**Background**

A packing hall stacks heavy cartons on pallets by hand, and the work injures backs. We need a palletizing robot arm, delivered with its own floor stand and a case gripper. It takes cartons from a conveyor and builds stacks on pallets all round it. The control cabinet is separate and already chosen. We expect to build 300 robots a year.

**Goals**

- Carry 100 kg at the tool flange, gripper included, at a reach of 3,200 mm from the vertical axis.
- Hold cartons 850 to 940 mm long that weigh up to 50 kg.
- Keep the carton level within 0.5° everywhere.
- Serve a full circle of 360°, and turn the carton at least 300° each way.
- At 1,800 mm from the vertical axis, move the flange from 1,000 to 3,400 mm above the floor.
- Make 450 cycles an hour with a 100° swing between conveyor and pallet.
- Repeat a position within ±0.5 mm.

**Constraints**

- The stand covers no more than 1,300 by 1,750 mm of floor. The whole machine weighs no more than 2,200 kg.
- The hall is dusty and is hosed down, at 10 to 55 °C. Drives, gears and electrical equipment are to be protected to IP65.
- Supply is three-phase 400 V and compressed air at 6 bar.
- The tool flange follows ISO 9409-1-125-6-M10.
- If power or air fails, neither arm nor carton may drop.
- If the control fails at full speed and load, mechanical stops must catch the waist and the arm at the ends of their travel.

**Design reasoning**

**A level carton at 3.2 metres**

The payload is 981 N. What matters is which joint feels it, and over what lever. The obvious layout puts a motor at each joint. The motor and reducer I need for the arm weigh 52 and 96 kg. At the elbow of a 1,250 mm lower arm they would add 148 × 9.81 × 1.25 = 1,815 N m to the shoulder, nearly two thirds of what the payload itself brings there (981 × 2.88 = 2,825 N m). So both arm drives sit on the shoulder line, and a crank and push rod work the forearm.

A driven wrist pitch would also have to follow every move to stay level. I use a second linkage instead: a levelling rod from the column to a bell crank on the elbow, and an upper rod from there to the wrist. All four levers are 300 mm long, so the wrist keeps the column's attitude.

The links are 350 mm from waist to shoulder, 1,250, 1,350, and 280 from wrist to flange axis. Straight out, that makes 3,230 mm. The shoulder stands 900 mm above the mounting face. With the lower arm upright and the forearm 15° up, the flange would reach only 2,270 mm above the floor without a stand. A 1,200 mm stand brings it to 3,470.

**Keeping the push rod off its dead centre**

Crank and forearm tail are both 505 mm long. A tail directly opposite the forearm would put the linkage on dead centre exactly when the arm is straight. I turn it to 168°, which moves the dead centres to folds of -12° and 168°, and I use 0 to 161°.

At full fold the line between the rod's pins passes 505 × sin 7° = 62 mm from the elbow axis, where the forearm's hub has a radius of 122 mm. A straight rod would hit it, so the rod bows about 220 mm aside. I estimate 32 kN in it near full fold. That bends its hollow section, about 155 by 140 mm with a 14 mm wall, with 7 kN m: some 32 MPa with its rounded edges and the direct load, against about 60 in fatigue for cast A356. The blow at the crank's buffer isn't in that, and has to be worked out before release.

The levelling rods carry the wrist's moment: 981 × 0.28 = 275 N m from the payload, about 450 N m with the wrist's own weight. With the forearm at its upper buffer, the upper rod stands only 9° from its lever, so it carries 450 / (0.3 × sin 9°) = 9.6 kN.

**Four drives**

Each shoulder drive has a 42 N m servo and a 203:1 cycloidal reducer. Allowing 0.8 for losses and heat, that gives 6,800 N m, and the reducer is rated at 7,000. I estimate that weight asks at most 5,200 N m of the shoulder. The forearm drive is the same unit, so one spare serves both. Eighteen M16 screws hold each output by friction: 18 × 120 kN × 0.1 × 0.115 m = 25 kN m, against a peak of 13.

A waist motor on the axis would block the cables. I put it to one side, with a 22-tooth pinion, an idler and a 110-tooth centre gear ahead of a hollow 36:1 reducer. A 25 N m servo then gives 3,600 N m. Tooth play of 0.28 mm over both meshes is divided by the reducer: 0.28 / 165 / 36 × 3,230 = 0.15 mm at the flange.

I estimate 3,200 kg m² about the waist at full reach. The 9,000 N m peak brings that to 105°/s in 0.65 s.

The tool axis has an 8 N m servo and an 81:1 reducer. With 100 kg centred about 0.8 m below, a sideways 1 g tilts its bearing with 800 N m; it allows 2,000.

**Stops that allow more than one turn**

A fixed waist stop would cost part of the circle. A lug on the turntable therefore pushes a dog that slides 80 mm each way on a 50 mm rod, then squeezes a polyurethane ring. The waist brings 5.4 kJ. A ring 105 mm long would take only 4.6 and need the brake's help, so the rings are 140 mm long and take 4.6 × 140 / 105 = 6.1 kJ. Because the ears behind the rings take 200 kN, the base is ductile iron.

Block buffers of 3.1 kJ end the arm's travels, where the shoulder brings 2.9 kJ and the crank 2.5. With the forearm at its lowest, I estimate that the links would leave the crank 23 mm of its buffer's 31 mm stroke. A 12.7 mm plate under that buffer makes it 35 mm.

**Castings, and bores 1.85 metres apart**

At 300 a year, sand casting suits the large hollow pieces. Column, turntable and links are A356 aluminium in the T6 state, since iron would weigh over two and a half times as much. Pins, studs and gears are tempered 42CrMo4. Brackets are laser-cut, and the stand is welded from steel hollow section.

The forearm is about 2 m long and has three bearing seats. Boring them in line on such a casting is awkward, so I turn three aluminium sleeves and pot them into cast sockets with 3.5 mm of epoxy, in a jig that sets their centres.

The elbow runs on a preloaded pair of 100 mm taper roller bearings. Their 180 mm outer rings are pressed 0.10 mm tight into aluminium. Between 20 and 55 °C the aluminium outgrows them by 180 × 35 × 11.6 × 10⁻⁶ = 0.07 mm, but tolerances can leave only 0.10 - 0.013 - 0.025 = 0.06 mm of the press. So these seats, and those of the 90 mm rings, must be bored smaller.

**Gripping the carton**

Lifting 50 kg at 1 g by suction takes 981 N. At the 0.03 MPa that leaky board allows, that means six 90 mm cups, and the carton falls if the vacuum fails. I clamp instead, with two cups on the frame besides. Two 80 mm cylinders close rubber-faced flaps, each with about 1,600 N, so they need a friction of 981 / 3,200 = 0.31, which has to be tested on dusty and damp cartons. A tie bar makes the flaps move alike and centres the carton. The gap runs from 830 to 955 mm. A bistable valve and check valves hold the grip if power or air fails.

**Cables, assembly and service**

The cables rise through a 130 mm tube in the waist and twist there. Conduits run through the lower arm, arch over the elbow, and hang in a loop that feeds the turning gripper. A 620 mm hole in the stand's plate lets the waist cables be changed from below.

The waist is built first and bolted to the stand. Crank, lower arm and their drives follow, then forearm, push rod, wrist and levelling rods, and last the gripper and cables. Each driven axis has a mastering gauge.

**Against the brief**

The model that follows lacks four changes asked for here: the gripper's hollow parts, larger buffers for the fold, smaller bearing seats and the tool axis's switch. These, the anchors and the sums still open hold up its release.

- Reach: met, 3,230 mm.
- Payload: the arm drives cover 100 kg; column and links are to be tested under load.
- Carton length: met, with 7 mm free on each side of the longest.
- Carton mass: missed. The gripper weighs about 56 kg, which leaves 44 kg, not 50. The flap shafts, bars and rails, 15 kg of solid aluminium, must be hollow and weigh half, which leaves 44 + 7.5 = 51.5 kg; their stiffness has to be worked out and the gripper weighed.
- Level: to be tested. I expect 0.4° at 2° short of the shoulder's rear buffer, where the levelling lever comes within 14° of its dead centre. At the forearm's upper buffer the upper rod comes within 9° of its own. There I expect 0.4 × sin 14° / sin 9° = 0.6°, and the two rods' errors add. So the controller lets the forearm rise only 15° and the lower arm lean back only 20°, and both poses must be measured: that leaves 0.4 × sin 14° × (1 / sin 22° + 1 / sin 33°) = 0.44° at worst, and still lifts the flange to 3,460 mm.
- Rotation: met, 370° at the waist and ±350° at the tool.
- Flange height: met, from about 930 mm, where the gripper's flaps reach the floor, to 3,460 mm at 1,800 mm out.
- Cycles: missed all day at full reach, else to be tested. My timing adds up to 6.9 s, or 520 an hour, with the swings made at 1.8 to 2.5 m. At full reach the 0.65 s ramp lengthens each 100° swing from 1.4 to 1.6 s, which leaves about 490. All day, the swings must be gentler to spare the waist motor: that leaves about 490 at 2.5 m and 440 at full reach, so for 450 the pallets must stand closer in, to which the buyer has yet to agree, or the waist needs a stronger motor.
- Repeatability: to be tested.
- Floor space: met, 1,180 by 1,580 mm over the feet. Weight alone can't resist the waist's 9 kN m, so the feet must be anchored. When the waist hits its stop, anchors and stand must bear 200 × 0.36 = 72 kN m. Six legs of 70 mm, 1 m high and about 0.8 m out, would each take 72 / (6 × 0.8) = 15 kN and bend at 310 MPa (7.5 kN m on 24 cm³), past the 235 of their steel. So the legs are 120 mm square, with 81 cm³. The farthest take 13 kN one way and 11 kN the other, which makes (13 + 11) × 0.5 = 12 kN m and 150 MPa. The anchors have to be chosen for the hall's floor: a foot brings them up to 17 kN sideways and 9 kN m. The arm's stops also tip the stand: what that asks of anchors and waist bearing is still to be worked out.
- Mass: to be weighed. I budgeted 1,850 kg, and the pieces add up to nearer 2,060.
- IP65: to be tested on drives, plugs and boxes. The hollow base and lower arm are open to the air.
- Temperature: missed at 55 °C until the bearing seats are bored smaller; the drives are to be tested hot.
- Supply and flange: met, with 400 V motors, cylinders sized for 6 bar, and six M10 on a 125 mm circle.
- Power or air failure: met for the arm. Each arm drive's brake holds 50 × 203 = 10,150 N m, about twice what weight asks of the shoulder, and the forearm asks less. The grip is to be tested with a hose pulled off.
- Mechanical stops: to be tested for waist, shoulder and crank with the motors cut off, missed with them driving, and missed for the elbow's fold. By the sums above, ring and buffers take what the first three bring without help from the brakes, but the shoulder's by only 7%, so its energy must be worked out from weighed pieces. A waist motor that still drives adds 9 × 0.071 / 0.36 = 1.8 kJ, and 7.2 is past the ring's 6.1. So the cabinet must cut the drives ahead of the stops, whatever the control does, or the buffers must grow. The fold's buffers have too little room and guard only at low speed, so the controller must keep the arm off them. The fold must stop early enough for buffers sized for both drives at full speed, and their size and place have to be worked out; from 10° on it still reaches 3,220 mm.

Other weak spots remain. The controller should move slowly in the last 6° of fold. The tool axis has no mechanical stop, and needs a switch that cuts its drive before the hoses tear. The conduits bend tightly at the ends of shoulder and tool travel, and are wearing parts, whose life must be tested. First castings should be X-rayed for voids, and a robot that has hit a stop at speed must be inspected.

design.py (build123d, millimetres) builds the pieces and their assembly, and ends with product, the parts list, where each made piece names the folder of its shop programs. Part 1 of 7:

FILE: design.py
"""Four-axis palletizing robot, 100 kg at 3,200 mm, on its table, with a flap gripper."""
import functools
import math
import operator
from collections import namedtuple

from build123d import *


# Base, turntable and column are drawn about the waist axis, z from the mounting face.
# A link is drawn with X along it and Z along its pivots, from the forearm's middle plane toward the near side.

# ---- Axes and pose
TABLE_HEIGHT = 1200
SHOULDER_OUT, SHOULDER_UP = 350, 900
LOWER_ARM, FOREARM, CRANK, WRIST_OUT = 1250, 1350, 505, 280
LEVER_OUT, LEVER_UP = 240, 180  # all four levelling levers
TAIL_ANGLE = -168  # from the forearm's line to its tail
LOWER_DIR, FORE_DIR = 106, 230.5  # from +x, upward
CRANK_DIR = FORE_DIR + TAIL_ANGLE
A1_LIMIT, A4_LIMIT = 185, 350
LOWER_LIMITS, FORE_LIMITS, FOLD_LIMITS = (51, 180), (152, 294), (0, 161)  # the fold is the forearm's angle less the lower arm's
OVERRUN, FORE_OVERRUN = 2, 0.5  # degrees from the end of a range to its buffer: of A2, and of A3 and the fold
PAYLOAD = 100  # at the flange: gripper and case together

# ---- Shop sizes
STOCK, DRAFT, PLAY = 3, 1.5, 0.12  # PLAY: more room for a pilot in a milled seat that only centres it
PRESS, WIDE_PRESS, SEAT = 0.08, 0.09, 0.025  # interference of studs, of tube and cap, of dowels and of bearings in steel
SOFT_SEAT, WIDE_SOFT_SEAT, SLIP = 0.06, 0.1, 0.02  # interference of 90 and 180 rings in aluminium, which lasts to 65 C; play of a g6 shaft or pin
PITCH = {3: 0.5, 4: 0.7, 5: 0.8, 6: 1, 8: 1.25, 10: 1.5, 12: 1.75, 16: 2, 20: 2.5, 24: 3}
CLEAR = {3: 3.4, 4: 4.5, 5: 5.5, 6: 6.6, 8: 9, 10: 11, 12: 13.5, 16: 17.5, 20: 22, 24: 25}
HEAD = {3: (5.5, 2.5), 4: (7, 3), 5: (8.5, 4), 6: (10, 5), 8: (13, 6), 10: (16, 8), 12: (18, 10), 16: (24, 14), 20: (30, 17)}  # ISO 4762: head, key
COUNTERSINK = {6: 13.7, 12: 27, 20: 40.5}
WASHER = {12: (13, 24, 2.5), 16: (17, 30, 3)}  # ISO 7089, 300 HV: under each highly loaded head that would bear on aluminium
UP, DOWN = (0, 0, 1), (0, 0, -1)

# ---- Table
TABLE_X, TABLE_LONG, TABLE_WIDE = -90, 1060, 1460
PLATE_WIDE, PLATE_THICK, PLATE_HOLE, PLATE_SEAT = 1120, 50.8, 620, 49  # the floor plate comes out through the hole
LEG, BEAM_HIGH, TUBE_WALL = 120, 120, 5  # the legs bear the blow of the waist stop, 72 kN m
APRON_HIGH, APRON_THICK, GUSSET, PAD, PAD_THICK = 200, 6.35, 150, 240, 12.7
LIFT_WIDE, LIFT_HIGH, LIFT_THICK, LIFT_EYE, LIFT_SCREWS = 80, 170, 15.88, 30, [(-20, 25), (20, 25)]
FRAME_TOP = TABLE_HEIGHT - PLATE_SEAT
LEG_LONG = FRAME_TOP - BEAM_HIGH - PAD_THICK

# ---- Base
FOOT, FOOT_CORNER, FOOT_UNDER, FOOT_THICK, FOOT_BOSS = 800, 120, 6, 30, 42
FOOT_BOLTS = [(sx * a, sy * b) for a, b in ((340, 240), (240, 340)) for sx in (1, -1) for sy in (1, -1)]
FOOT_PINS = [(310, 310), (-310, -310)]
BASE_D, BASE_WALL, BASE_TOP, BASE_SEAT, BASE_CEILING = 570, 16, 295, 290, 262
PANEL_X, PANEL_Z, PANEL_WIDE, PANEL_HIGH, PANEL_THICK = 440, 130, 330, 170, 4.76
POCKET_Y, POCKET_WIDE, POCKET_HIGH, POCKET_LONG = 565, 220, 140, 560
STRAP_X, STRAP_Z, STRAP_WIDE, STRAP_THICK, STRAP_SCREWS = 140, 45, 80, 25.4, (325, 372)
FLOOR_D, FLOOR_Z, FLOOR_THICK, COIL_DIR, COIL_R = 598, 14, 2.28, 48, 232  # the cables curl inward over the floor plate
DRAIN_DIR, DRAIN_R, DRAIN_Z = 60, 100, 274

# ---- Waist stop: a dog slides on a fixed rod between two ring buffers, and the rod's end caps tie its two ears together
STOP_DIR, STOP_R, STOP_Z = -61, 441, 318
STOP_TRAVEL, STOP_EAR, STOP_ROD, STOP_HUB, FINGER_THICK, STOP_SHIM, WAIST_LUG = 80, 30, 50, 60, 32, 2, 54
RING_BUFFER_D, RING_BUFFER_LONG, TROUGH_R = 140, 140, 82  # A1 brings 5.4 kJ at full speed and reach; in a stroke of 71 a ring takes 6.1
STOP_GAP = STOP_TRAVEL + STOP_HUB / 2 + RING_BUFFER_LONG
STOP_HALF = STOP_GAP + STOP_EAR
HOOD_LONG = 2 * (STOP_HALF - 2 * STOP_SHIM)
HOOD_KNEE, HOOD_RADIUS, HOOD_BEND, HOOD_LEGS, HOOD_THICK = (44, 52), 28, 70, (86, 127), 3.04  # the hood lies on both ears: its bend's centre from the rod's axis, its roof and its slope
RAIL_X, RAIL_Y, RAIL_HALF, RAIL_PLAY = -72, -30, 168, 0.4  # the milled corner that keeps the dog from turning, from the rod's axis

# ---- Buffers of the arm, and mastering gauges; every gauge faces its notch in the pose as drawn
BUFFER_LONG, BUFFER_WIDE, BUFFER_HIGH, BUFFER_PLATE, BUFFER_SCREWS = 160, 50, 100, 8, [(-50, 0), (50, 0)]
LUG_THICK, BULGE = 50, 12  # of each flat lug that meets a buffer; room beside a buffer
HEEL_R, HEEL_Z, HEEL_RIB_DIR, HEEL_HALF = 273, -250, -60, 14  # A2's buffers are caught between the column's rib and a lug on the lower arm's heel, their middles HEEL_HALF from the rib's
DOG_R, DOG_DIR, DOG_BUFFER_Z = 215, 209, 150
BUFFER_SPACER, SPACER_ANGLE = 12.7, 4  # the plate under the buffer that the crank meets with the forearm at its lowest, and the degrees by which it shortens A3's range
FOLD_R, FOLD_BUFFER_Z = 262, -135.5
GAUGE_LONG, GAUGE_GAP = 48, 3
GAUGE_REACH = GAUGE_LONG + GAUGE_GAP

# ---- Waist, inside
RING_D, RING_BOTTOM, SPLIT, TURNTABLE_THICK = 660, 300, 500, 21
WAIST_CARRIER, WAIST_CASE, WAIST_FLANGE, WAIST_TOP = 330, 420, 490, 450
WAIST_CARRIER_PCD, WAIST_CASE_PCD, COLUMN_PCD = 270, 455, 600
MODULE, PINION_TEETH, IDLER_TEETH, CENTRE_TEETH, BACKLASH = 3, 22, 58, 110, 0.07  # finish-hobbed in tempered steel and not quenched
GEAR_Z, GEAR_WIDE, GEAR_DIR, CENTRE_BORE, CENTRE_PCD = 508, 30, -57, 150, 174
IDLER_R = MODULE * (CENTRE_TEETH + IDLER_TEETH) / 2
PINION_R = IDLER_R + MODULE * (IDLER_TEETH + PINION_TEETH) / 2
WAIST_RATIO, ARM_RATIO, WRIST_RATIO = 36, 203, 81
PINION_BEARING = (25, 52, 15)  # 1205: it carries the end of the motor's shaft, and floats endwise in the turntable
CABLE_TUBE, WAIST_CARRIER_RING, WAIST_CASE_RING = 130, 230, 475  # the rings are O-rings, by their bores

# ---- Column
WALL, FLANGE_TOP, DECK_UNDER, DECK, SHELF, SHELF_HALF, SHELF_THICK = 18, 535, 549, 565, 680, 135, 33
# height, x0, x1, y0, y1, corner radius
TUB = [(SPLIT - STOCK, -330, 330, -330, 330, 326), (570, -428, 328, -324, 300, 285), (660, -538, 300, -316, 225, 200),
       (760, -612, 260, -312, 182, 125), (860, -643, 230, -310, 170, 75), (960, -640, 220, -310, 168, 52), (1060, -600, 220, -310, 168, 46)]
NEAR_CHEEK, NEAR_CHEEK_R, FAR_CHEEK, FAR_CHEEK_R = (282, 325), 320, (-160, -115), 265
RING_SEAT, RING_PILOT, REDUCER_RING, RING_PCD, RING_SCREWS = 345, 420, 530, 486, 20
ROOT_FILLET, CHEEK_RIB, CHEEK_RIB_X, GEAR_ROOM_R = 16, 30, -22, 182
BUTTRESS_POCKET, POCKET_TOP = [(-166, -180, 20), (-162, -250, 20)], DECK_UNDER - 4  # the pockets are open to the waist's oil and end under the deck
SPOKE, SPOKE_TOP, SPOKES = 38, -56, [((-108, -66), (-400, -66)), ((-108, -66), (-40, -420)), ((130, 45), (330, -420))]  # ribs inside the far cheek, beside the conduits

# ---- Shoulder reducers, from the output face toward the motor
CARRIER_D, CARRIER_PCD, CASE_D, CASE_FLANGE, CASE_PCD = 280, 230, 330, 400, 365
CASE_SEAT, CARRIER_SCREW_SEAT, CASE_BACK, CASE_END, MOTOR_FACE = 110, 115, 140, 150, 190
CARRIER_DOWEL, CASE_SCREW_SINK, WAIST_SCREW_SINK = 16, 13, 21  # a carrier's 18 screws hold 25 kN m by friction, and its two diamond pins 12 more
DOWEL_DEEP, DOWEL_PROUD, DOWEL_PLAY = 30, 40, 0.25  # the crank's pins clear the near cheek as it is hung; their holes are bored in one set-up with the pilot's seat
CARRIER_RINGS, CARRIER_THREAD, CARRIER_WALL = (195, 260), 38, 52  # the rings are the O-rings within and round the carrier's screws, by their bores
CRANK_FACE, ARM_SEAT = RING_SEAT - CASE_SEAT, FAR_CHEEK[0] - CASE_SEAT

# ---- Links: outline in X and Y, outline in X and Z, radius of the long edges, parting
Form, Bend = namedtuple("Form", "plan side edge parting"), namedtuple("Bend", "x y r")
ARM_INNER, ARM_WALL, ARM_RECESS, ARM_WEB, ARM_HEAD = -165, 11, 436, 42, -378
ARM_FORM = Form([(0, 0, 243), Bend(290, -120, 400), Bend(1000, -123, 2500), (LOWER_ARM, 0, 106), Bend(830, 214, 3500), Bend(260, 276, 1400)],
                [Bend(-400, -370, 10), Bend(450, -398, 12000), Bend(1500, -358, 10), Bend(1500, ARM_INNER, 10), Bend(-400, ARM_INNER, 10)], 55, ARM_SEAT)
WINDOW_AT, WINDOW_LONG, WINDOW_WIDE = (525, 34), 130, 198
ARM_PORT, PORT_FACE, PORT_LONG, PORT_WIDE = (720, 0), -394, 130, 110  # the A2 motor's cables leave here
FORE_WALL, FORE_CAP, FORE_CAPS = 8, 100, [(335, -25), (730, -15)]  # two low round caps on the near flank, cast on
FORE_FORM = Form([(-492, -110, 89), Bend(-215, -302, 700), Bend(740, -118, 2600), (FOREARM, -8, 87), Bend(430, 112, 2000), Bend(-25, 205, 300), Bend(-245, 42, 400)],
                 [(-700, 0, 46), Bend(-335, -46, 400), Bend(-80, -117, 700), (1600, 0, 68), Bend(-80, 117, 700), Bend(-335, 46, 400)], 42, 0)
FORK_GAP, FORK_OUT, FORK_FACE, FORK_DEEP, PUSH_WALL = 57, 100, 93, 312, 14
PUSH_FLANK = [(-150, FORK_OUT, 10), (190, FORK_OUT, 1500), (LOWER_ARM / 2, 58, 2500), (LOWER_ARM - 190, FORK_OUT, 1500), (LOWER_ARM + 150, FORK_OUT, 10)]
PUSH_FORM = Form([(0, 0, 74), Bend(LOWER_ARM / 2, -454, 980), (LOWER_ARM, 0, 74), Bend(LOWER_ARM / 2, -296, 900)],
                 [Bend(x, way * z, r) for way in (-1, 1) for x, z, r in PUSH_FLANK[::-way]], 38, 0)
CRANK_HALF, CRANK_HUB = 46, 304
UPPER_ROD_Z, LEVEL_ROD_Z, ROD_GAP = 151, 253, 26  # the rods' middle planes, and from there to the face that carries the stud
EYE_D, EYE_HALF, ROD_WIDE = 128, 22, 136
BELL = (UPPER_ROD_Z + ROD_GAP, LEVEL_ROD_Z - ROD_GAP)
BELL_HUB, BELL_BEARINGS = (130, 230), (142, 208)

# ---- Pivots
PIN_D, COLLAR_D, BEARING_D, ROLLER_HALF = 50, 60, 90, 14  # sealed BS2-2210 and 30210
CLIP_D, CLIP_THICK, CLIP_GROOVE = 93.5, 3, 3.15  # DIN 472
SEAL_WIDE, SET_SCREW, SLEEVE_D = 8, 16, 112
BEDDING, SOCKET_LONG, DAM, KEY_GROOVES = 3.5, 38, 6, (9, 25)  # the epoxy between each end of a sleeve and its cast socket takes up the casting's scatter
PIN_HEAD, PIN_HEAD_THICK, PIN_PCD = 96, 6, 78
STUD_ROOT, STUD_DEEP, STUD_FLOOR = 70, 38, 11
STUD_NECK_Z, STUD_NECK_D, DOG_POINT = 300, 56, 7
Taper = namedtuple("Taper", "bore outside wide cone")
SMALL_TAPER, BIG_TAPER = Taper(50, 90, 21.75, 20), Taper(100, 180, 37, 34)
EYE_BORE, ELBOW_BORE = BEARING_D - SOFT_SEAT, BIG_TAPER.outside - WIDE_SOFT_SEAT
SMALL_WAIST, BIG_WAIST = 80, 166  # the bores between the cups of a pair
ELBOW_BEARING, ELBOW_HALF, ELBOW_SLEEVE, ELBOW_RING, ELBOW_PCD, ELBOW_FLANGE = 100, 118, 204, 236, 156, -141
NOSE_BEARING, NOSE_HALF, TAIL_HALF = 66, 80, 50

# ---- Wrist; heights from its pivot
WRIST_CHEEK, WRIST_FACE, WRIST_BOTTOM, WRIST_BORE = (85, UPPER_ROD_Z - ROD_GAP), 119, -100, 196
WRIST_STUD_DEEP = WRIST_CHEEK[1] - WRIST_CHEEK[0] - STUD_FLOOR  # the cheek is flat inside, where the forearm passes as A3's buffer gives way
POT = [(124, WRIST_BOTTOM - STOCK), (135, 10), (108, 270)]  # radius, height
OUTPUT_DROP = 205  # the reducer's output face; the next sizes count up from there
HAND_CARRIER, HAND_CASE, HAND_FLANGE, HAND_CARRIER_PCD, HAND_CASE_PCD = 118, 146, 186, 100, 166
HAND_SEAT, HAND_END, HAND_MOTOR_FACE, GEAR_HOUSING, GEAR_HOUSING_PCD = 35, 72, 110, 244, 220
FLANGE_D, FLANGE_PCD, FLANGE_PILOT, FLANGE_PIN, FLANGE_THICK = 160, 125, 80, 10, 25  # ISO 9409-1-125-6-M10

# ---- Motors; sockets: mouth and way out, power then resolver
Motor = namedtuple("Motor", "square pcd pilot screw flange stack long cap shaft reach sockets")
ARM_MOTOR = Motor(260, 300, 250, 12, 20, 205, 285, 236, 38, 80, [((142, 26, 238), (1, 0, 0)), ((142, -26, 238), (1, 0, 0))])
WAIST_MOTOR = Motor(220, 235, 200, 12, 20, 245, 315, 176, 38, SHELF - SPLIT - 0.5, [((-134, -30, 190), DOWN), ((-134, -72, 190), DOWN)])
HAND_MOTOR = Motor(130, 145, 110, 8, 12, 150, 205, 110, 22, 45, [((0, 24, 227), UP), ((0, -24, 227), UP)])

# ---- Gripper; heights from the top of its frame
TOOL_TUBE, TOOL_WALL, TUBE_PCD, TOOL_LONG, ADAPTER_THICK, ADAPTER_LONG, ADAPTER_SLEEVE = 80, 18, 60, 680, 45, 117, 100
BAR_X, BAR_WIDE, BAR_HIGH, BAR_LONG, SPINE_WIDE, CUP_Y = 335, 25, 40, 920, 120, -378
FRAME_RAIL_Y, FRAME_RAIL_WIDE, FRAME_RAIL_THICK = 300, 60, 20
FLAP_Y, FLAP_LONG, FLAP_THICK, FLAP_LEGS, FLAP_BEND, FLAP_RADIUS = 410, 640, 9.53, (90, 98), 15, 20
JAW_DROP, HANGERS, HANGER_SCREWS = 36, (-275, -60, 60, 275), (50, 82)  # the jaw's top edge and its screws, below the shaft's axis
FLAP_SHAFT, FLAP_SHAFT_LONG, JOURNAL, JOURNAL_DEEP, FLAP_BUSH = 40, 620, 20, 50, 23
FLAP_PAD, PAD_CROWN = (620, 80, 3), 300
RAM_X, RAM_Y, RAM_Z, RAM_BORE, RAM_STROKE = 184, 40, 70, 80, 50
FLAP_LEVER_OUT, FLAP_LEVER_UP, LEVER_THICK, PIN_BUSH, PIN_BUSH_LONG = 170, 120, 15.88, 14, 15
TIE_ARM, TIE_LEAN, TIE_THICK, TIE_SHOULDER = 55, 15.5, 19.05, 20

# ---- Electrics
BOX_AT, BOX_LONG, BOX_WIDE, BOX_HIGH, BOX_WALL, BOX_FLOOR, LID_THICK = (195, -58), 180, 150, 50, 8, 5, 3.04
BOARD_LONG, BOARD_WIDE, BOARD_THICK, BOARD_Y, BOARD_Z = 150, 80, 1.6, -20, 15
BOARD_HOLES = [(x, y) for x in (-70, 70) for y in (-35, 35)]
GLANDS, GLAND_Z, RESOLVER_ORDER = (-52, -26, 0, 26, 52), 20, ("A2", "A4", "A1", "A3")
CONDUIT, THIN_CONDUIT, LOOM, ARM_LOOM, THIN_LOOM = 56, 48, 25, 22, 19
BRACKET_THICK, BRACKET_BEND, WRIST_BRACKET_THICK, BOND_WASHER = 4.76, 8, 9.53, 1.4
FORE_BRACKET_Z, FORE_BRACKET_SCREWS = -120, [(40, -185), (220, -168), (400, -135)]
HOSE_PADS, HOSE_SKEW, LOOM_PADS = [(680, -142)], -20, [(520, -30), (850, -20)]
LOOM_PAD_Z = FORE_BRACKET_Z
CLAMP_HOLES, LOOM_HOLES = [(0, -38), (0, 38)], [(0, -16.5), (0, 16.5)]  # a conduit's holder; DIN 3015-1, group 3
WRIST_BRACKET_Z, WRIST_BRACKET_SCREWS = -WRIST_CHEEK[1], [(-70, -30), (-170, -35)]


# ======== Places and outlines

def polar(r, angle):
    return r * math.cos(math.radians(angle)), r * math.sin(math.radians(angle))


def circle_of(pcd, count, start=0, about=(0, 0)):
    return [(about[0] + x, about[1] + y) for x, y in (polar(pcd / 2, start + 360 * k / count) for k in range(count))]


def upright(x, z, angle=0):
    """A link's frame: its pivot at x, z, its X axis at that angle, its Z toward the near side."""
    along = polar(1, angle)
    return Plane((x, 0, z), x_dir=(along[0], 0, along[1]), z_dir=(0, -1, 0))


def top(z):
    return Plane.XY.offset(z)


AXIS = [(0, 0)]
SLOPE = math.tan(math.radians(DRAFT))
SHOULDER = upright(-SHOULDER_OUT, SHOULDER_UP)
TAIL = polar(CRANK, TAIL_ANGLE)
FRONT_LEVER, REAR_LEVER = (-LEVER_OUT, LEVER_UP), (LEVER_OUT, LEVER_UP)
IDLER_AT, PINION_AT = polar(IDLER_R, GEAR_DIR), polar(PINION_R, GEAR_DIR)


def normals(circles):
    """The way that each tangent faces, from one circle to the next."""
    return [math.degrees(math.atan2(v - y, u - x) - math.acos((p - q) / math.hypot(u - x, v - y))) for (x, y, p), (u, v, q) in zip(circles, [*circles[1:], circles[0]])]


def belt(circles, inset=0.0, z=0.0):
    """The outline that wraps circles (x, y, r) anticlockwise; a negative r is a hollow."""
    rounds = [(Vector(x, y, z), r - inset) for x, y, r in circles]
    pairs = list(zip(rounds, rounds[1:] + rounds[:1]))
    ways, edges = normals(circles), []
    for k, ((a, p), (b, q)) in enumerate(pairs):
        sweep = (ways[k] - ways[k - 1]) % 360 - 360 * (p < 0)
        arc = [a + Vector(polar(p, ways[k - 1] + sweep * f)) for f in (0, 0.5, 1)]
        edges += [Edge.make_three_point_arc(*arc), Edge.make_line(arc[2], b + Vector(polar(q, ways[k])))]
    return Wire(edges)


def corners(x0, x1, y0, y1, r):
    return [(x0 + r, y0 + r, r), (x1 - r, y0 + r, r), (x1 - r, y1 - r, r), (x0 + r, y1 - r, r)]


def spots_on(place, spots):
    return [tuple((Location(place) * Pos(at)).position)[:2] for at in spots]


def centred(long, wide, r, at=(0, 0)):
    return corners(at[0] - long / 2, at[0] + long / 2, at[1] - wide / 2, at[1] + wide / 2, r)


def slab(circles, z0, z1, edges=(0, 0), parting=None, inset=0.0):
    """A plate on that outline, its lower and upper edges rounded, with draft from the parting if it has one."""
    if parting is None:
        solid = Solid.extrude(Face(belt(circles, inset, z0)), (0, 0, z1 - z0))
    else:
        levels = [z0, parting, z1] if z0 < parting < z1 else [z0, z1]
        solid = Solid.make_loft([belt(circles, inset + SLOPE * abs(z - parting), z) for z in levels], ruled=True)
    for radius, end in zip(edges, (0, -1)):
        if radius:
            solid = solid.fillet(radius, solid.faces().sort_by(Axis.Z)[end].edges())
    return solid


def boss(d, root, tip, at=(0, 0), edge=0, slope=SLOPE):
    """A drafted round, d across at its tip."""
    way = Plane((*at, root), z_dir=UP if tip > root else DOWN)
    high = abs(tip - root)
    solid = Solid.make_cone(d / 2 + slope * high, d / 2, high, way) if slope else Solid.make_cylinder(d / 2, high, way)
    return solid.fillet(edge, solid.faces().sort_by(Axis.Z)[-1 if tip > root else 0].edges()) if edge else solid


def rod(d, z0, z1, at=(0, 0)):
    return boss(d, z0, z1, at, slope=0)


def block(x0, x1, y0, y1, z0, z1):
    return Solid.make_box(x1 - x0, y1 - y0, z1 - z0, Plane((x0, y0, z0)))


def remove(*solids):
    add(list(solids), mode=Mode.SUBTRACT)


# ======== Machined features: each begins at a point and goes "along" into the metal

Cut = namedtuple("Cut", "kind at along d depth more")


def cuts(kind, spots, z, way, d, depth, more=0, on=Plane.XY):
    return [Cut(kind, on.from_local_coords((x, y, z)), on.z_dir * way, d, depth, more) for x, y in spots]


def faced(spots, z, way, d, free=0, stock=STOCK, on=Plane.XY):
    """A round face at z; free is the diameter that is open already."""
    return cuts("face", spots, z - way * stock, way, d, stock, free, on)


def bored(spots, z, way, d, depth, free=0, on=Plane.XY):
    """A seat with a lead-in chamfer."""
    return cuts("bore", spots, z, way, d, depth, free, on)


def drilled(spots, z, way, d, depth, on=Plane.XY):
    return cuts("drill", spots, z, way, d, depth, 0, on)


def reamed(spots, z, way, d, depth, on=Plane.XY):
    return cuts("ream", spots, z, way, d, depth, 0, on)


def tapped(spots, z, way, d, depth, pitch=0, on=Plane.XY):
    return cuts("tap", spots, z, way, d, depth, pitch or PITCH[d], on)


def sunk(spots, z, way, d, depth, on=Plane.XY):
    """A flat-bottomed hole or spot face."""
    return cuts("sink", spots, z, way, d, depth, 0, on)


def counterbored(spots, z, way, screw, head_depth, depth, on=Plane.XY, washer=False):
    return sunk(spots, z, way, (WASHER[screw][1] if washer else HEAD[screw][0]) + 2, head_depth, on) + drilled(spots, z, way, CLEAR[screw], depth, on)


def countersunk(spots, z, way, screw, depth, on=Plane.XY):
    """For an ISO 10642 head."""
    return drilled(spots, z, way, CLEAR[screw], depth, on) + cuts("countersink", spots, z, way, COUNTERSINK[screw], 0, 0, on)


def milled(x0, x1, y0, y1, z, depth, on=Plane.XY):
    """A flat that deep below z, open at both of its ends in x."""
    return cuts("flat", [((x0 + x1) / 2, (y0 + y1) / 2)], z, -1, y1 - y0, depth, on.x_dir * (x1 - x0), on)


def radial(r, angle, z):
    """A place on a round face: Z points outward and Y along the round's axis."""
    return Plane((*polar(r, angle), z), x_dir=(*polar(1, angle + 90), 0), z_dir=(*polar(1, angle), 0))


def gauge_seat(on, wall):
    return tapped(AXIS, 0, -1, 12, 19, 1.5, on) + drilled(AXIS, 0, -1, 10.5, wall + 1, on)


def gauge_notch(on):
    return drilled(AXIS, -GAUGE_REACH, -1, 10, 1, on)


def grease_way(on, depth):
    return tapped(AXIS, 0, -1, 10, 8, 1, on) + drilled(AXIS, 0, -1, 9, depth, on)


def buffer_seat(angle, way, radius, z, lean):
    """The drafted face that carries a buffer, X outward. A lug that turns that way meets the buffer squarely at that angle."""
    place = Plane((radius, way * (LUG_THICK / 2 + BUFFER_HIGH), z), x_dir=(1, 0, 0), z_dir=(0, -way, 0))
    return Plane(Rot(0, 0, angle) * place.location * Rot(way * lean, 0, 0))


def behind_buffer(angle, way, radius, circles):
    """The outline of what carries that seat; its circles count outward and back from the seat's middle."""
    spots = [(Vector(radius + out, way * (LUG_THICK / 2 + BUFFER_HIGH + back)).rotate(Axis.Z, angle), r) for out, back, r in circles]
    return [(at.X, at.Y, r) for at, r in spots[::way]]


def buffer_holes(seats):
    return [c for on in seats for c in tapped(BUFFER_SCREWS, 0, -1, 8, 20, on=on)]


def bond_holes(seats):
    """For the screws of the earth leads; their seats are left bare of paint."""
    return [c for on in seats for c in tapped(AXIS, 0, -1, 6, 12, on=on)]


def pin_spots(pivots):
    return [at for pivot in pivots for at in circle_of(PIN_PCD, 4, 45, pivot)]


def clip_grooves(spots):
    return [c for z in (ROLLER_HALF + CLIP_GROOVE, -ROLLER_HALF) for c in cuts("groove", spots, z, -1, CLIP_D, CLIP_GROOVE, BEARING_D)]


def beside(stud, z, d, angle):
    """Where a set screw meets a stud of that diameter; Z points away from the stud."""
    return Plane(Vector(*stud, z) + Vector(polar(d / 2, angle)), z_dir=(*polar(1, angle), 0))


def set_screw_hole(on, wall):
    return drilled(AXIS, wall, -1, CLEAR[10], wall - SET_SCREW - 4, on) + tapped(AXIS, SET_SCREW + 4, -1, 10, SET_SCREW + 8, on=on)


def pilot(c):
    """Diameter and depth of the drill that goes before a tap or a reamer."""
    if c.kind == "tap":
        return round(c.d - c.more + 0.01, 1), c.depth + 3 * c.more
    if c.kind == "ream":
        return (c.d - 0.1, c.depth + 2) if c.d <= 13 else (c.d - 0.5, c.depth)
    return c.d, c.depth


LEAD = 0.8


def machine(features):
    for c in features:
        r, (d, deep) = c.d / 2, pilot(c)
        if c.kind == "flat":
            yield Plane(c.at, x_dir=c.more, z_dir=c.along) * block(-c.more.length / 2, c.more.length / 2, -r, r, 0, c.depth)
            continue
        if c.kind == "neck":
            yield Plane(c.at, z_dir=c.along) * (rod(c.more, 0, c.depth) - rod(c.d, 0, c.depth))
            continue
        if c.kind == "bore":
            shape = [(r + LEAD, 0), (r, LEAD), (r, c.depth), (0, c.depth)]
        elif c.kind == "spigot":
            shape = [(r - LEAD, 0), (r, LEAD), (r, c.depth), (c.more / 2, c.depth), (c.more / 2, -1), (0, -1)]
        elif c.kind == "countersink":
            shape = [(r, 0), (0, r)]
        elif c.kind in ("face", "sink", "groove"):
            shape = [(r, 0), (r, c.depth), (0, c.depth)]
        else:
            shape = [(r, 0), *([(r, c.depth), (d / 2, c.depth)] if d < c.d else []), (d / 2, deep), (0, deep + 0.3 * d)]
        tool = Solid.revolve(Face(Wire.make_polygon([(x, 0, z) for x, z in [(0, 0), *shape]])), 360, Axis.Z)
        yield Plane(c.at, z_dir=c.along) * tool


def cut(features):
    remove(*machine(features))


# ======== Turned pieces: from z0, steps (diameter, up to z) outside and inside

Turned = namedtuple("Turned", "z0 outer inner lead ramp", defaults=((), 0.5, 0))  # ramp: the length of a lead-in for an O-ring, in the bore at z0
RAMP_ANGLE = 20  # ISO 3601-2


def contour(piece, inside=False):
    """Radius and height along the outside or the bore, with a chamfer on each outer corner."""
    steps = (piece.inner or [(0, piece.outer[-1][1])]) if inside else piece.outer
    way, z, points = -1 if inside else 1, piece.z0, []
    for k, (d, end) in enumerate(steps):
        for j, at, into in ((k - 1, z, 1), (k + 1, end, -1)):
            proud = way * (d - steps[j][0]) / 2 if 0 <= j < len(steps) else math.inf
            c = min(piece.lead, proud) if d and proud > 0 else 0
            points += [(d / 2 - way * c, at), (d / 2, at + into * c)][::into]
        z = end
    if inside and piece.ramp:
        r = steps[0][0] / 2
        points[:2] = (r + piece.ramp * math.tan(math.radians(RAMP_ANGLE)), piece.z0), (r, piece.z0 + piece.ramp)
    return [p for k, p in enumerate(points) if k == 0 or math.dist(p, points[k - 1]) > 1e-6]


def spin(points, mode=Mode.ADD):
    revolve(Face(Wire.make_polygon([(r, 0, z) for r, z in points])), Axis.Z, mode=mode)


def turn(piece):
    spin(contour(piece) + contour(piece, True)[::-1])


def turned(piece, features=()):
    with BuildPart() as part:
        turn(piece)
        if features:
            cut(features)
    return part.part


def plate(circles, thick, holes=(), windows=(), features=()):
    """A flat piece of sheet; holes are (diameter, spots)."""
    with BuildPart() as part:
        extrude(Face(belt(circles)), thick, UP)
        for d, spots in holes:
            remove(*[rod(d, 0, thick, at) for at in spots])
        for window in windows:
            remove(slab(window, 0, thick))
        if features:
            cut(features)
    return part.part


# ======== Sculpted bodies

def flowing(points):
    """The circles of an outline whose corners, each a Bend, are blended; its other entries are circles already."""
    ways = normals([p._replace(r=0) if isinstance(p, Bend) else p for p in points])
    circles = []
    for k, p in enumerate(points):
        if isinstance(p, Bend):
            half = ((ways[k] - ways[k - 1] + 180) % 360 - 180) / 2
            r = math.copysign(p.r, half)
            x, y = polar(r / math.cos(math.radians(half)), ways[k] - half)
            p = p.x - x, p.y - y, r
        circles.append(p)
    return circles


def sculpted(form, wall=0):
    """A link's body, with draft from its parting; with a wall, the room inside it."""
    halves = []
    for way in (UP, DOWN):
        half = Solid.extrude(Face(belt(flowing(form.plan), wall, form.parting)), Vector(way) * 150)
        halves.append(half.draft(half.faces() - half.faces().filter_by(Axis.Z), Plane((0, 0, form.parting), z_dir=way), DRAFT))
    solid = (halves[0].fuse(halves[1]) & Plane.XZ * slab(flowing(form.side), -400, 400, inset=wall)).solid()
    return solid.fillet(form.edge - wall, [e for e in solid.edges() if abs(e.center().Z - form.parting) > 15 and abs((e % 0.5).Z) < 0.8
                                           and not (e.geom_type == GeomType.LINE and abs((e % 0.5).Y) > 0.999)])


# ======== Base and turntable

STOP = Plane((*polar(STOP_R, STOP_DIR), STOP_Z), x_dir=(*polar(1, STOP_DIR), 0), z_dir=(*polar(1, STOP_DIR - 90), 0))
STOP_PLAN = Plane(STOP.origin, x_dir=STOP.z_dir, z_dir=UP)  # X along the rod, Y outward
HOOD_FOOT = tuple(Vector(HOOD_KNEE) + polar(HOOD_LEGS[1], -HOOD_BEND))[:2]
HOOD = STOP.location * Plane((HOOD_KNEE[0], HOOD_KNEE[1] + HOOD_RADIUS, 0), x_dir=(1, 0, 0), z_dir=(0, 1, 0)).location  # X outward from where its bend begins, Z up
HOOD_SLOPE = Pos(0, 0, -HOOD_RADIUS) * Rot(0, HOOD_BEND, 0) * Pos(0, 0, HOOD_RADIUS)
HOOD_SCREWS = [(x, way * (STOP_GAP + STOP_EAR / 2 - 1)) for x in (20, HOOD_LEGS[1] - 20) for way in (1, -1)]
PANEL = Plane((PANEL_X, 0, PANEL_Z), x_dir=(0, 1, 0), z_dir=(1, 0, 0))
PANEL_SCREWS = [(x, y) for x in (-PANEL_WIDE / 2 + 15, 0, PANEL_WIDE / 2 - 15) for y in (-PANEL_HIGH / 2 + 11, PANEL_HIGH / 2 - 11)]
PANEL_HOUSING = [(way * (PANEL_WIDE / 2 - 13 + SLOPE * drop), PANEL_HIGH / 2 - 13 - drop, 18) for way, drop in ((-1, 250), (1, 250), (1, 0), (-1, 0))]
BASE_BOND, *BASE_CLAMPS = [Plane(radial(COIL_R + 18, COIL_DIR, z).location * Rot(180, 0, 0)) for z in (205, 148, 96, 44)]
FLOOR_SCREWS, DRAIN, DRAIN_PORT = circle_of(FLOOR_D - 22, 6, 30), radial(BASE_D / 2 + 5, DRAIN_DIR, DRAIN_Z), [polar(DRAIN_R, DRAIN_DIR)]
WAIST_LUG_DIR, WAIST_LUG_Z = STOP_DIR + 180, RING_BOTTOM + 5
A1_GAUGE = Plane((*polar(350, WAIST_LUG_DIR), WAIST_LUG_Z - GAUGE_REACH), z_dir=DOWN)
GAUGE_LUG = [(*polar(r, WAIST_LUG_DIR), 17) for r in (BASE_D / 2 - 15, 350)]
EARTH = Plane((PANEL_X - 11, 110, PANEL_Z + PANEL_HIGH / 2 + 5))
STRAP_SPOTS = [(sx * STRAP_X, sy * y) for sy in (-1, 1) for sx in (-1, 1) for y in STRAP_SCREWS]
WAIST_CARRIER_SPOTS = circle_of(WAIST_CARRIER_PCD, 12, 15)
WAIST_CASE_SPOTS = circle_of(WAIST_CASE_PCD, 16, GEAR_DIR + 180 / 16)
COLUMN_SPOTS = [at for k, at in enumerate(circle_of(COLUMN_PCD, 30, GEAR_DIR + 52)[:22]) if k != 20] + [(PINION_AT[0] + x, PINION_AT[1] + y) for x, y in ((-108, -112), (110, -110), (116, 60))]
COLUMN_PINS = [polar(COLUMN_PCD / 2, GEAR_DIR + a) for a in (94, 250)]
BASE_SEATS = (faced(AXIS, BASE_TOP, -1, 380, CABLE_TUBE - 2 * STOCK) + bored(AXIS, BASE_TOP, -1, WAIST_CARRIER + PLAY, BASE_TOP - BASE_SEAT, CABLE_TUBE - 2 * STOCK)
              + bored(AXIS, BASE_SEAT, -1, CABLE_TUBE, BASE_SEAT - BASE_CEILING + STOCK, CABLE_TUBE - 2 * STOCK))
SOLES = [(sx * 290, sy * 290) for sx in (1, -1) for sy in (1, -1)]
BASE_SOLES = faced(SOLES, 0, 1, 220)
TOOLING_SPOTS = [(-380, 130), (-380, -130), (-88, -385), (-88, 385), (385, 190)]
BASE_FIRST_HOLES = (drilled(FOOT_BOLTS, -STOCK, 1, CLEAR[24], FOOT_BOSS + 7) + drilled(TOOLING_SPOTS, FOOT_THICK, -1, CLEAR[6], FOOT_THICK)
                    + drilled(WAIST_CARRIER_SPOTS, BASE_TOP + STOCK, -1, CLEAR[16], 40))
BASE_SPOT_FACES = cuts("groove", FOOT_BOLTS, FOOT_BOSS, 1, 42, 4, CLEAR[24]) + cuts("groove", WAIST_CARRIER_SPOTS, BASE_CEILING, -1, 26, 4, CLEAR[16])
BASE_HOLES = (reamed(FOOT_PINS, 0, 1, 20, FOOT_BOSS + 4) + tapped(STRAP_SPOTS, STRAP_Z, -1, 16, STRAP_Z) + tapped(PANEL_SCREWS, 0, -1, 6, 14, on=PANEL) + tapped(AXIS, 0, -1, 8, 17, on=EARTH)
              + [c for on in BASE_CLAMPS for c in tapped(LOOM_HOLES, 0, -1, 6, 14, on=on)]
              + tapped(FLOOR_SCREWS, FLOOR_Z, 1, 6, 16) + gauge_seat(A1_GAUGE, 35) + bond_holes([BASE_BOND]) + tapped(HOOD_SCREWS, 0, -1, 6, 12, on=Plane(HOOD * HOOD_SLOPE))
              + tapped(AXIS, 0, -1, 20, 18, 1.5, DRAIN) + drilled(AXIS, 0, -1, 17, BASE_D / 2 + 10 - DRAIN_R, DRAIN) + drilled(DRAIN_PORT, BASE_SEAT, -1, 10, BASE_SEAT - DRAIN_Z))
STOP_SEATS = drilled(AXIS, STOP_HALF - STOP_SHIM, -1, STOP_ROD, 2 * STOP_HALF, STOP)  # through both ears in one pass
RAIL_FLATS = (milled(-RAIL_HALF - 12, RAIL_HALF + 12, RAIL_X - 36, RAIL_X + 6, RAIL_Y + STOCK, STOCK, STOP_PLAN)
              + milled(-RAIL_HALF - 12, RAIL_HALF + 12, RAIL_X, RAIL_X + 20, RAIL_Y, 43, STOP_PLAN))


def stop_trough():
    """The room for the dog and its two buffers, open at the top."""
    with BuildPart() as part:
        add(STOP * slab([(0, 0, TROUGH_R), (0, 120, TROUGH_R + 4)], -STOP_GAP, STOP_GAP, (14, 14)))
        add(STOP * slab(corners(-150, 170, RAIL_Y - 2, 220, 24), -STOP_GAP, STOP_GAP, (20, 20)))
        add(STOP * block(RAIL_X - 2, RAIL_X + 24, RAIL_Y - 45, RAIL_Y, -RAIL_HALF - 26, RAIL_HALF + 26))  # the rail's cutter runs out here
    return part.part


def stop_bracket():
    """A trough with an ear at each end. A web and two gussets join it to the drum; its inner wall carries the rail."""
    back, drum = -TROUGH_R - 13, BASE_D / 2 - STOP_R - 70
    with BuildPart() as part:
        add(STOP * slab([(back + 50, back + 50, 50), (*HOOD_FOOT, HOOD_RADIUS), (*HOOD_KNEE, HOOD_RADIUS), (-HOOD_KNEE[0], HOOD_KNEE[1], HOOD_RADIUS), (back + 6, RAIL_Y - 8, 6)], STOP_SHIM - STOP_HALF, STOP_HALF - STOP_SHIM, (4, 4)))
        remove(stop_trough())
        add(STOP_PLAN * slab([(-150, drum, 10), (150, drum, 10), (STOP_GAP + 20, back + 2, 10), (-STOP_GAP - 20, back + 2, 10)], RAIL_Y - 33, RAIL_Y - 4, parting=RAIL_Y - 33))
        add([STOP * slab([(drum + 20, -175, 6), (back + 14, -84, 6), (back + 8, -48, 6), (drum + 20, -48, 6)], z - 12, z + 12) for z in (-110, 110)])
        add(STOP * block(back + 5, RAIL_X + STOCK, RAIL_Y - 46, RAIL_Y + STOCK, -RAIL_HALF, RAIL_HALF))
    return part.part


@functools.cache
def base_skin():
    """It has draft from the foot's underside."""
    with BuildPart() as part:
        add(PANEL * slab(PANEL_HOUSING, 200 - PANEL_X, 0))  # connector housing
        split(bisect_by=top(FOOT_UNDER))
        add(slab(centred(FOOT, FOOT, FOOT_CORNER), FOOT_UNDER, FOOT_THICK, (0, 8), FOOT_UNDER))
        with BuildSketch(Plane.XZ) as drum:
            Polygon((0, 10), (BASE_D / 2 + 48, 10), (BASE_D / 2 + 5, 70), (BASE_D / 2, BASE_TOP - 6), (0, BASE_TOP - 6), align=None)
            fillet(drum.vertices().sort_by_distance((BASE_D / 2, 70))[0], 70)
            fillet(drum.vertices().sort_by_distance((BASE_D / 2, BASE_TOP))[0], 14)
        revolve(axis=Axis.Z)
        add(boss(370, BASE_CEILING, BASE_TOP + STOCK))
        with PolarLocations(0, 4):  # soles with their bolt bosses
            add(slab([(340, 240, 36), (310, 310, 36), (240, 340, 36)], -STOCK, FOOT_BOSS + STOCK, (0, 5), FOOT_UNDER))
        for x, y in STRAP_SPOTS[::2]:
            add(slab(centred(STRAP_WIDE, 90, 14, (x, math.copysign(sum(STRAP_SCREWS) / 2, y))), 20, STRAP_Z, (0, 3), 20))
        add(stop_bracket())
        add(DRAIN * slab([(0, 0, 19), (0, 60 - DRAIN_Z, 25)], -40, 0))
        add(slab(GAUGE_LUG, A1_GAUGE.origin.Z, BASE_TOP - 9, (0, 3), A1_GAUGE.origin.Z))
        remove(boss(FLOOR_D + 6, -STOCK, FLOOR_Z))
    return part.part


@functools.cache
def base_cores():
    """The room in the drum, and the tunnel to the connector panel."""
    with BuildPart() as drum:
        add([boss(BASE_D - 2 * BASE_WALL, FLOOR_Z, BASE_CEILING - STOCK, edge=25), boss(CABLE_TUBE - 2 * STOCK - 2, BASE_CEILING - STOCK, BASE_TOP + STOCK)])
        remove(radial(0, COIL_DIR, 0) * slab([(0, -30, 27), (0, BASE_TOP, 35)], COIL_R + 18, BASE_D, (4, 0)))  # rib for the cable clamps
    with BuildPart() as tunnel:
        add(PANEL * slab(centred(PANEL_WIDE - 20, PANEL_HIGH - 44, 14), -30, 0))
        add(PANEL * slab(corners(7 - PANEL_WIDE / 2, PANEL_WIDE / 2 - 7, FOOT_THICK + 4 - PANEL_Z, PANEL_HIGH / 2 - 7, 30), 190 - PANEL_X, -22))
        remove(drum.part)
    return drum.part, tunnel.part


@functools.cache
def base_casting():
    return cored(base_skin(), *base_cores())


def finished(casting, features):
    with BuildPart() as part:
        add(casting)
        cut(features)
    return part.part


def make_base():
    return finished(base_casting(), BASE_FIRST_HOLES + BASE_SEATS + BASE_SOLES + BASE_SPOT_FACES + STOP_SEATS + RAIL_FLATS + BASE_HOLES)


def make_stop_hood():
    hinge = Axis((0, 0, -HOOD_RADIUS), (0, 1, 0))
    with BuildPart() as part:
        Box(HOOD_LEGS[0], HOOD_LONG, HOOD_THICK, align=(Align.MAX, Align.CENTER, Align.MIN))
        edge = part.faces().sort_by(Axis.X)[-1]
        revolve(edge, hinge, HOOD_BEND)
        extrude(edge.rotate(hinge, HOOD_BEND), HOOD_LEGS[1])
        remove(*[HOOD_SLOPE * rod(CLEAR[6], 0, HOOD_THICK, at) for at in HOOD_SCREWS])
    return part.part


def make_floor_plate():
    with BuildPart() as part:
        with BuildSketch():
            Circle(FLOOR_D / 2)
            with Locations(FLOOR_SCREWS + AXIS):  # the middle hole lets water out
                Circle(CLEAR[6] / 2, mode=Mode.SUBTRACT)
        extrude(amount=FLOOR_THICK)
    return part.part


SHELF_CORNERS = centred(2 * SHELF_HALF, 2 * SHELF_HALF, 30, PINION_AT)[:2]
SHELF_REAR = [(SHELF_CORNERS[1][0] + SLOPE * (y - SHELF_CORNERS[1][1]), y, 30) for y in (-180, -150)]
SHELF_OUTLINE = [(-148, -258, 30), *SHELF_CORNERS, SHELF_REAR[0], (-150, -180, 30)]
GEAR_CASE = [*SHELF_OUTLINE[:3], SHELF_REAR[1], (280, -40, 30)]
CAM_Z, CAM_HIGH, CAM_THICK, CAM_DIR, CAM_ARC = 335, 40, 3.04, 180, 76
CAM_R = RING_D / 2 - SLOPE * (SPLIT + STOCK - CAM_Z - CAM_HIGH / 2)
RIM_ANGLES = range(CAM_DIR - 30, CAM_DIR + 270, 30)  # three screws hold the cam; the others close its spare places
RIM = [Plane((*polar(CAM_R, a), CAM_Z), z_dir=(*polar(1, a), 0)) for a in RIM_ANGLES]
TURNTABLE_SEATS = (faced(AXIS, SPLIT, -1, RING_D + 10, WAIST_CASE - 14) + faced([PINION_AT], SPLIT, -1, 390) + faced([(0, -340)], SPLIT, -1, 410)
                   + faced([(310, -125)], SPLIT, -1, 150) + faced([polar(330, WAIST_LUG_DIR - 4)], SPLIT, -1, 230)
                   + bored([PINION_AT], SPLIT, -1, PINION_BEARING[1] + SLIP, 30) + bored([IDLER_AT], SPLIT, -1, 20, 30)  # both shafts' seats in one set-up
                   + faced(AXIS, WAIST_TOP, 1, 530, WAIST_CASE - 14) + bored(AXIS, WAIST_TOP, 1, WAIST_CASE + PLAY, 15, WAIST_CASE - 10))

TURNTABLE_HOLES = (counterbored(WAIST_CASE_SPOTS, SPLIT, -1, 16, WAIST_SCREW_SINK, 52, washer=True) + reamed(COLUMN_PINS, SPLIT, -1, 12, 14)
                   + drilled(COLUMN_SPOTS, SPLIT, -1, CLEAR[12], 24) + sunk(COLUMN_SPOTS, SPLIT - TURNTABLE_THICK - 3, 1, WASHER[12][1] + 1, 3)
                   + [c for on in RIM for c in tapped(AXIS, 0, -1, 8, 14, on=on)] + gauge_notch(A1_GAUGE))


@functools.cache
def turntable_casting():
    face, under = SPLIT + STOCK, SPLIT - TURNTABLE_THICK - 1
    skirt = RING_D - 2 * SLOPE * (face - RING_BOTTOM)
    with BuildPart() as part:
        add(boss(skirt, face, RING_BOTTOM, edge=3))
        with Locations(Rot(0, 0, WAIST_LUG_DIR)):  # lug of the waist stop, on a thickened skirt and under a buttress
            add(slab(corners(305, 384, -WAIST_LUG / 2, WAIST_LUG / 2, 8), WAIST_LUG_Z, face, (2, 0), face))
            add(boss(408, face, RING_BOTTOM + 4, (130, 0)))
            add(slab([(300, -110, 10), (373, -38, 10), (373, 0, 10), (300, 0, 10)], STOP_Z + 76, face, (3, 0), face))
        remove(boss(COLUMN_PCD + 27, RING_BOTTOM, under, edge=3, slope=0.02))
        add(slab(GEAR_CASE, under, face, (4, 0), face))
        add(boss(512, under, WAIST_TOP - STOCK))
        add([boss(56, under, WAIST_TOP + 4, IDLER_AT, 4), boss(74, under, SPLIT - 38, PINION_AT, 6)])
        remove(boss(WAIST_CASE - 10, WAIST_TOP - STOCK, face))
    return part.part


def make_turntable():
    return finished(turntable_casting(), TURNTABLE_SEATS + TURNTABLE_HOLES)


# ======== Column

def on_column(place):
    return Plane(SHOULDER.location * place.location)


def on_link(place, angle):
    """A place about the shoulder's axis, as seen from the link that stands at that angle."""
    return Plane(Rot(0, 0, -angle) * place.location)


DOG_STOPS = [(a + TAIL_ANGLE + DOG_DIR + way * FORE_OVERRUN, way, DOG_R) for a, way in zip(FORE_LIMITS, (-1, 1))]
DOG_SEATS = [on_column(buffer_seat(*stop, DOG_BUFFER_Z, DRAFT)) for stop in DOG_STOPS]
DOG_BUFFERS = [Plane(on.location * Rot(0, 0, 90)) for on in DOG_SEATS]
RIB_BUFFER = Plane(SHOULDER.location * Rot(0, 0, HEEL_RIB_DIR - HEEL_HALF) * Plane((HEEL_R, BUFFER_HIGH / 2, HEEL_Z), x_dir=(0, -SLOPE, 1), z_dir=(0, -1, -SLOPE)).location)
A2_GAUGE, A3_GAUGE = Plane((*polar(232, -8), FAR_CHEEK[1])), radial(234, 135, 200)
CARRIER_PINS, CASE_SPOTS = circle_of(CARRIER_PCD, 2), circle_of(CASE_PCD, 16, 180 / 16)
CARRIER_SPOTS = [at for k, at in enumerate(circle_of(CARRIER_PCD, 20)) if k % 10]
RING_SPOTS, RING_PINS = circle_of(RING_PCD, RING_SCREWS), circle_of(RING_PCD, 2, 180 / RING_SCREWS)
SHOULDER_CLAMPS = [Plane(SHOULDER.location * Pos(0, 0, FAR_CHEEK[1]) * Rot(0, 0, 116) * Pos(-226, y)) for y in (53, -42)]  # a key reaches them past the crank
TIE_SEAT = on_column(Plane(Vector(*SPOKES[2][0], SPOKE_TOP) + (Vector(SPOKES[2][1]) - SPOKES[2][0]) * 0.62, x_dir=(Vector(SPOKES[2][1]) - SPOKES[2][0]).cross(Vector(UP)), z_dir=UP))
TIE_MOUNT_HOLE, LID_TIE_AT = [(0, -14)], (-52, -25)
BOX_SCREWS = [(-70, 48), (70, 48), (0, -20)]
DECK_CLAMPS = [Plane((56, -205, SHELF), x_dir=(0, -1, 0))]
DECK_PLUGS = [(215, 120), (135, 135)]  # filler and vent of the waist's oil
OIL_PLUGS = [Plane((PINION_AT[0] + SHELF_HALF + SLOPE * (SHELF_HALF - 30), PINION_AT[1], 625), z_dir=(1, -SLOPE, 0)), Plane((PINION_AT[0] + 85, PINION_AT[1] - SHELF_HALF, 522), z_dir=(0, -1, 0)),
             *[Plane((*at, DECK)) for at in DECK_PLUGS]]  # the second sets the oil's level
COLUMN_SET_SCREW = Plane(SHOULDER.location * beside(REAR_LEVER, STUD_NECK_Z, STUD_NECK_D, 37).location)
COLUMN_BONDS = [Plane((45, -310, SHELF)), Plane((90, 105, DECK))]
LIP = [Bend(75, 905, 70), Bend(400, 905, 10), Bend(400, 1300, 10), Bend(-400, 1300, 10), Bend(-400, 1130, 10), Bend(-225, 1020, 160), Bend(-25, 1020, 130)]  # the front wall's top, in y and z


def motor_spots(motor, about=(0, 0)):
    return circle_of(motor.pcd, 4, 45, about)


COLUMN_SEATS = (faced(AXIS, SPLIT, 1, RING_D + 20, 2 * GEAR_ROOM_R - 4) + faced([PINION_AT], SPLIT, 1, 390, 200) + faced([(0, -340)], SPLIT, 1, 410)
                + faced([(310, -125)], SPLIT, 1, 150) + bored(AXIS, DECK_UNDER, 1, CABLE_TUBE + 30, DECK - DECK_UNDER, CABLE_TUBE + 24)
                + faced([PINION_AT], SHELF, -1, 304, WAIST_MOTOR.pilot - 6) + bored([PINION_AT], SHELF, -1, WAIST_MOTOR.pilot + 2 * PLAY, SHELF_THICK, WAIST_MOTOR.pilot - 6)
                + faced(AXIS, NEAR_CHEEK[1], -1, REDUCER_RING + 12, RING_PILOT - 6, on=SHOULDER)
                + bored(AXIS, NEAR_CHEEK[1], -1, RING_PILOT, NEAR_CHEEK[1] - NEAR_CHEEK[0] + ROOT_FILLET, RING_PILOT - 6, SHOULDER)
                + faced([REAR_LEVER], NEAR_CHEEK[1] - 6, -1, 68, stock=9, on=SHOULDER)
                + bored([REAR_LEVER], NEAR_CHEEK[1] - 6, -1, COLLAR_D, NEAR_CHEEK[1] - NEAR_CHEEK[0] - 6, on=SHOULDER)
                + faced(AXIS, FAR_CHEEK[0] - 4, 1, CARRIER_D + 50, on=SHOULDER) + bored(AXIS, FAR_CHEEK[0] - 4, 1, CARRIER_D + PLAY, 4, on=SHOULDER)
                + bored(CARRIER_PINS, FAR_CHEEK[0], 1, CARRIER_DOWEL, DOWEL_DEEP, on=SHOULDER))
DRAINS, BOX_SPOTS = [(-370, y) for y in (-100, 20)], [(BOX_AT[0] + x, BOX_AT[1] + y) for x, y in BOX_SCREWS]
COLUMN_UPRIGHT_HOLES = drilled(DRAINS, DECK + 30, -1, CLEAR[6], 70) + drilled(DECK_PLUGS, DECK, -1, CLEAR[6], 25)
CHEEK_SPOTS = [polar(293, a) for a in (60, 142, 278, 290)]  # tooling holes
COLUMN_LEVEL_HOLES = drilled(CHEEK_SPOTS, NEAR_CHEEK[1], -1, CLEAR[6], 46, SHOULDER) + drilled(CHEEK_SPOTS[2:], FAR_CHEEK[0], 1, CLEAR[6], 47, SHOULDER)
COLUMN_HOLES = (tapped(COLUMN_SPOTS, SPLIT, 1, 12, 24) + reamed(COLUMN_PINS, SPLIT, 1, 12, 18) + tapped(motor_spots(WAIST_MOTOR, PINION_AT), SHELF, -1, 12, 23)
                + tapped(RING_SPOTS, NEAR_CHEEK[1], -1, 12, 31, on=SHOULDER) + reamed(RING_PINS, NEAR_CHEEK[1], -1, 12, 14, SHOULDER)
                + tapped(CARRIER_SPOTS, FAR_CHEEK[0], 1, 16, CARRIER_THREAD, on=SHOULDER) + gauge_seat(on_column(A2_GAUGE), 45) + gauge_seat(on_column(A3_GAUGE), 28)
                + tapped(BOX_SPOTS, DECK + 10, -1, 6, 14) + set_screw_hole(COLUMN_SET_SCREW, 34) + tapped(TIE_MOUNT_HOLE, 0, -1, 4, 11, on=TIE_SEAT)
                + buffer_holes([*DOG_BUFFERS, RIB_BUFFER]) + bond_holes(COLUMN_BONDS)
                + [c for on in SHOULDER_CLAMPS for c in tapped(CLAMP_HOLES, 0, -1, 6, 14, on=on)] + [c for on in DECK_CLAMPS for c in tapped(LOOM_HOLES, 0, -1, 6, 14, on=on)]
                + [c for on in OIL_PLUGS for c in tapped(AXIS, 0, -1, 12, 20 if on.z_dir.Z else 16, 1.5, on)] + [c for on in OIL_PLUGS[:2] for c in drilled(AXIS, 0, -1, 8, 40, on)])


def tub(wall=0):
    """The column's bowl; its sloping front needs more inset for the same wall, and is crowned for draft."""
    sections = []
    for z, x0, x1, y0, y1, r in TUB:
        near, *rear, far = corners(x0 + wall * (1.7 if z < 700 else 1.1), x1 - wall, y0 + wall, y1 - wall * 1.2, r - wall * 1.3)
        far, crown, near = [(near[0] + SLOPE * abs(y), y, near[2]) for y in (far[1], 0, near[1])]
        sections.append(belt([near, *rear, far, crown], z=z))
    return Solid.make_loft(sections)


def dog_bracket(stop, circles, end):
    return SHOULDER * slab(behind_buffer(*stop, circles), end, NEAR_CHEEK[0] + 22, (6, 0), NEAR_CHEEK[1], SLOPE * (DOG_BUFFER_Z - NEAR_CHEEK[1]))


def blended(room, rib):
    """The room less that rib, with a fillet wherever it and the walls meet."""
    room = room.cut(rib).solid()
    faces = room.faces()
    creases = [e for e in room.edges() if math.dist(*(f.normal_at(e @ 0.5) for f in faces if e in f.edges())) > 0.1]
    return room.fillet(ROOT_FILLET, creases)
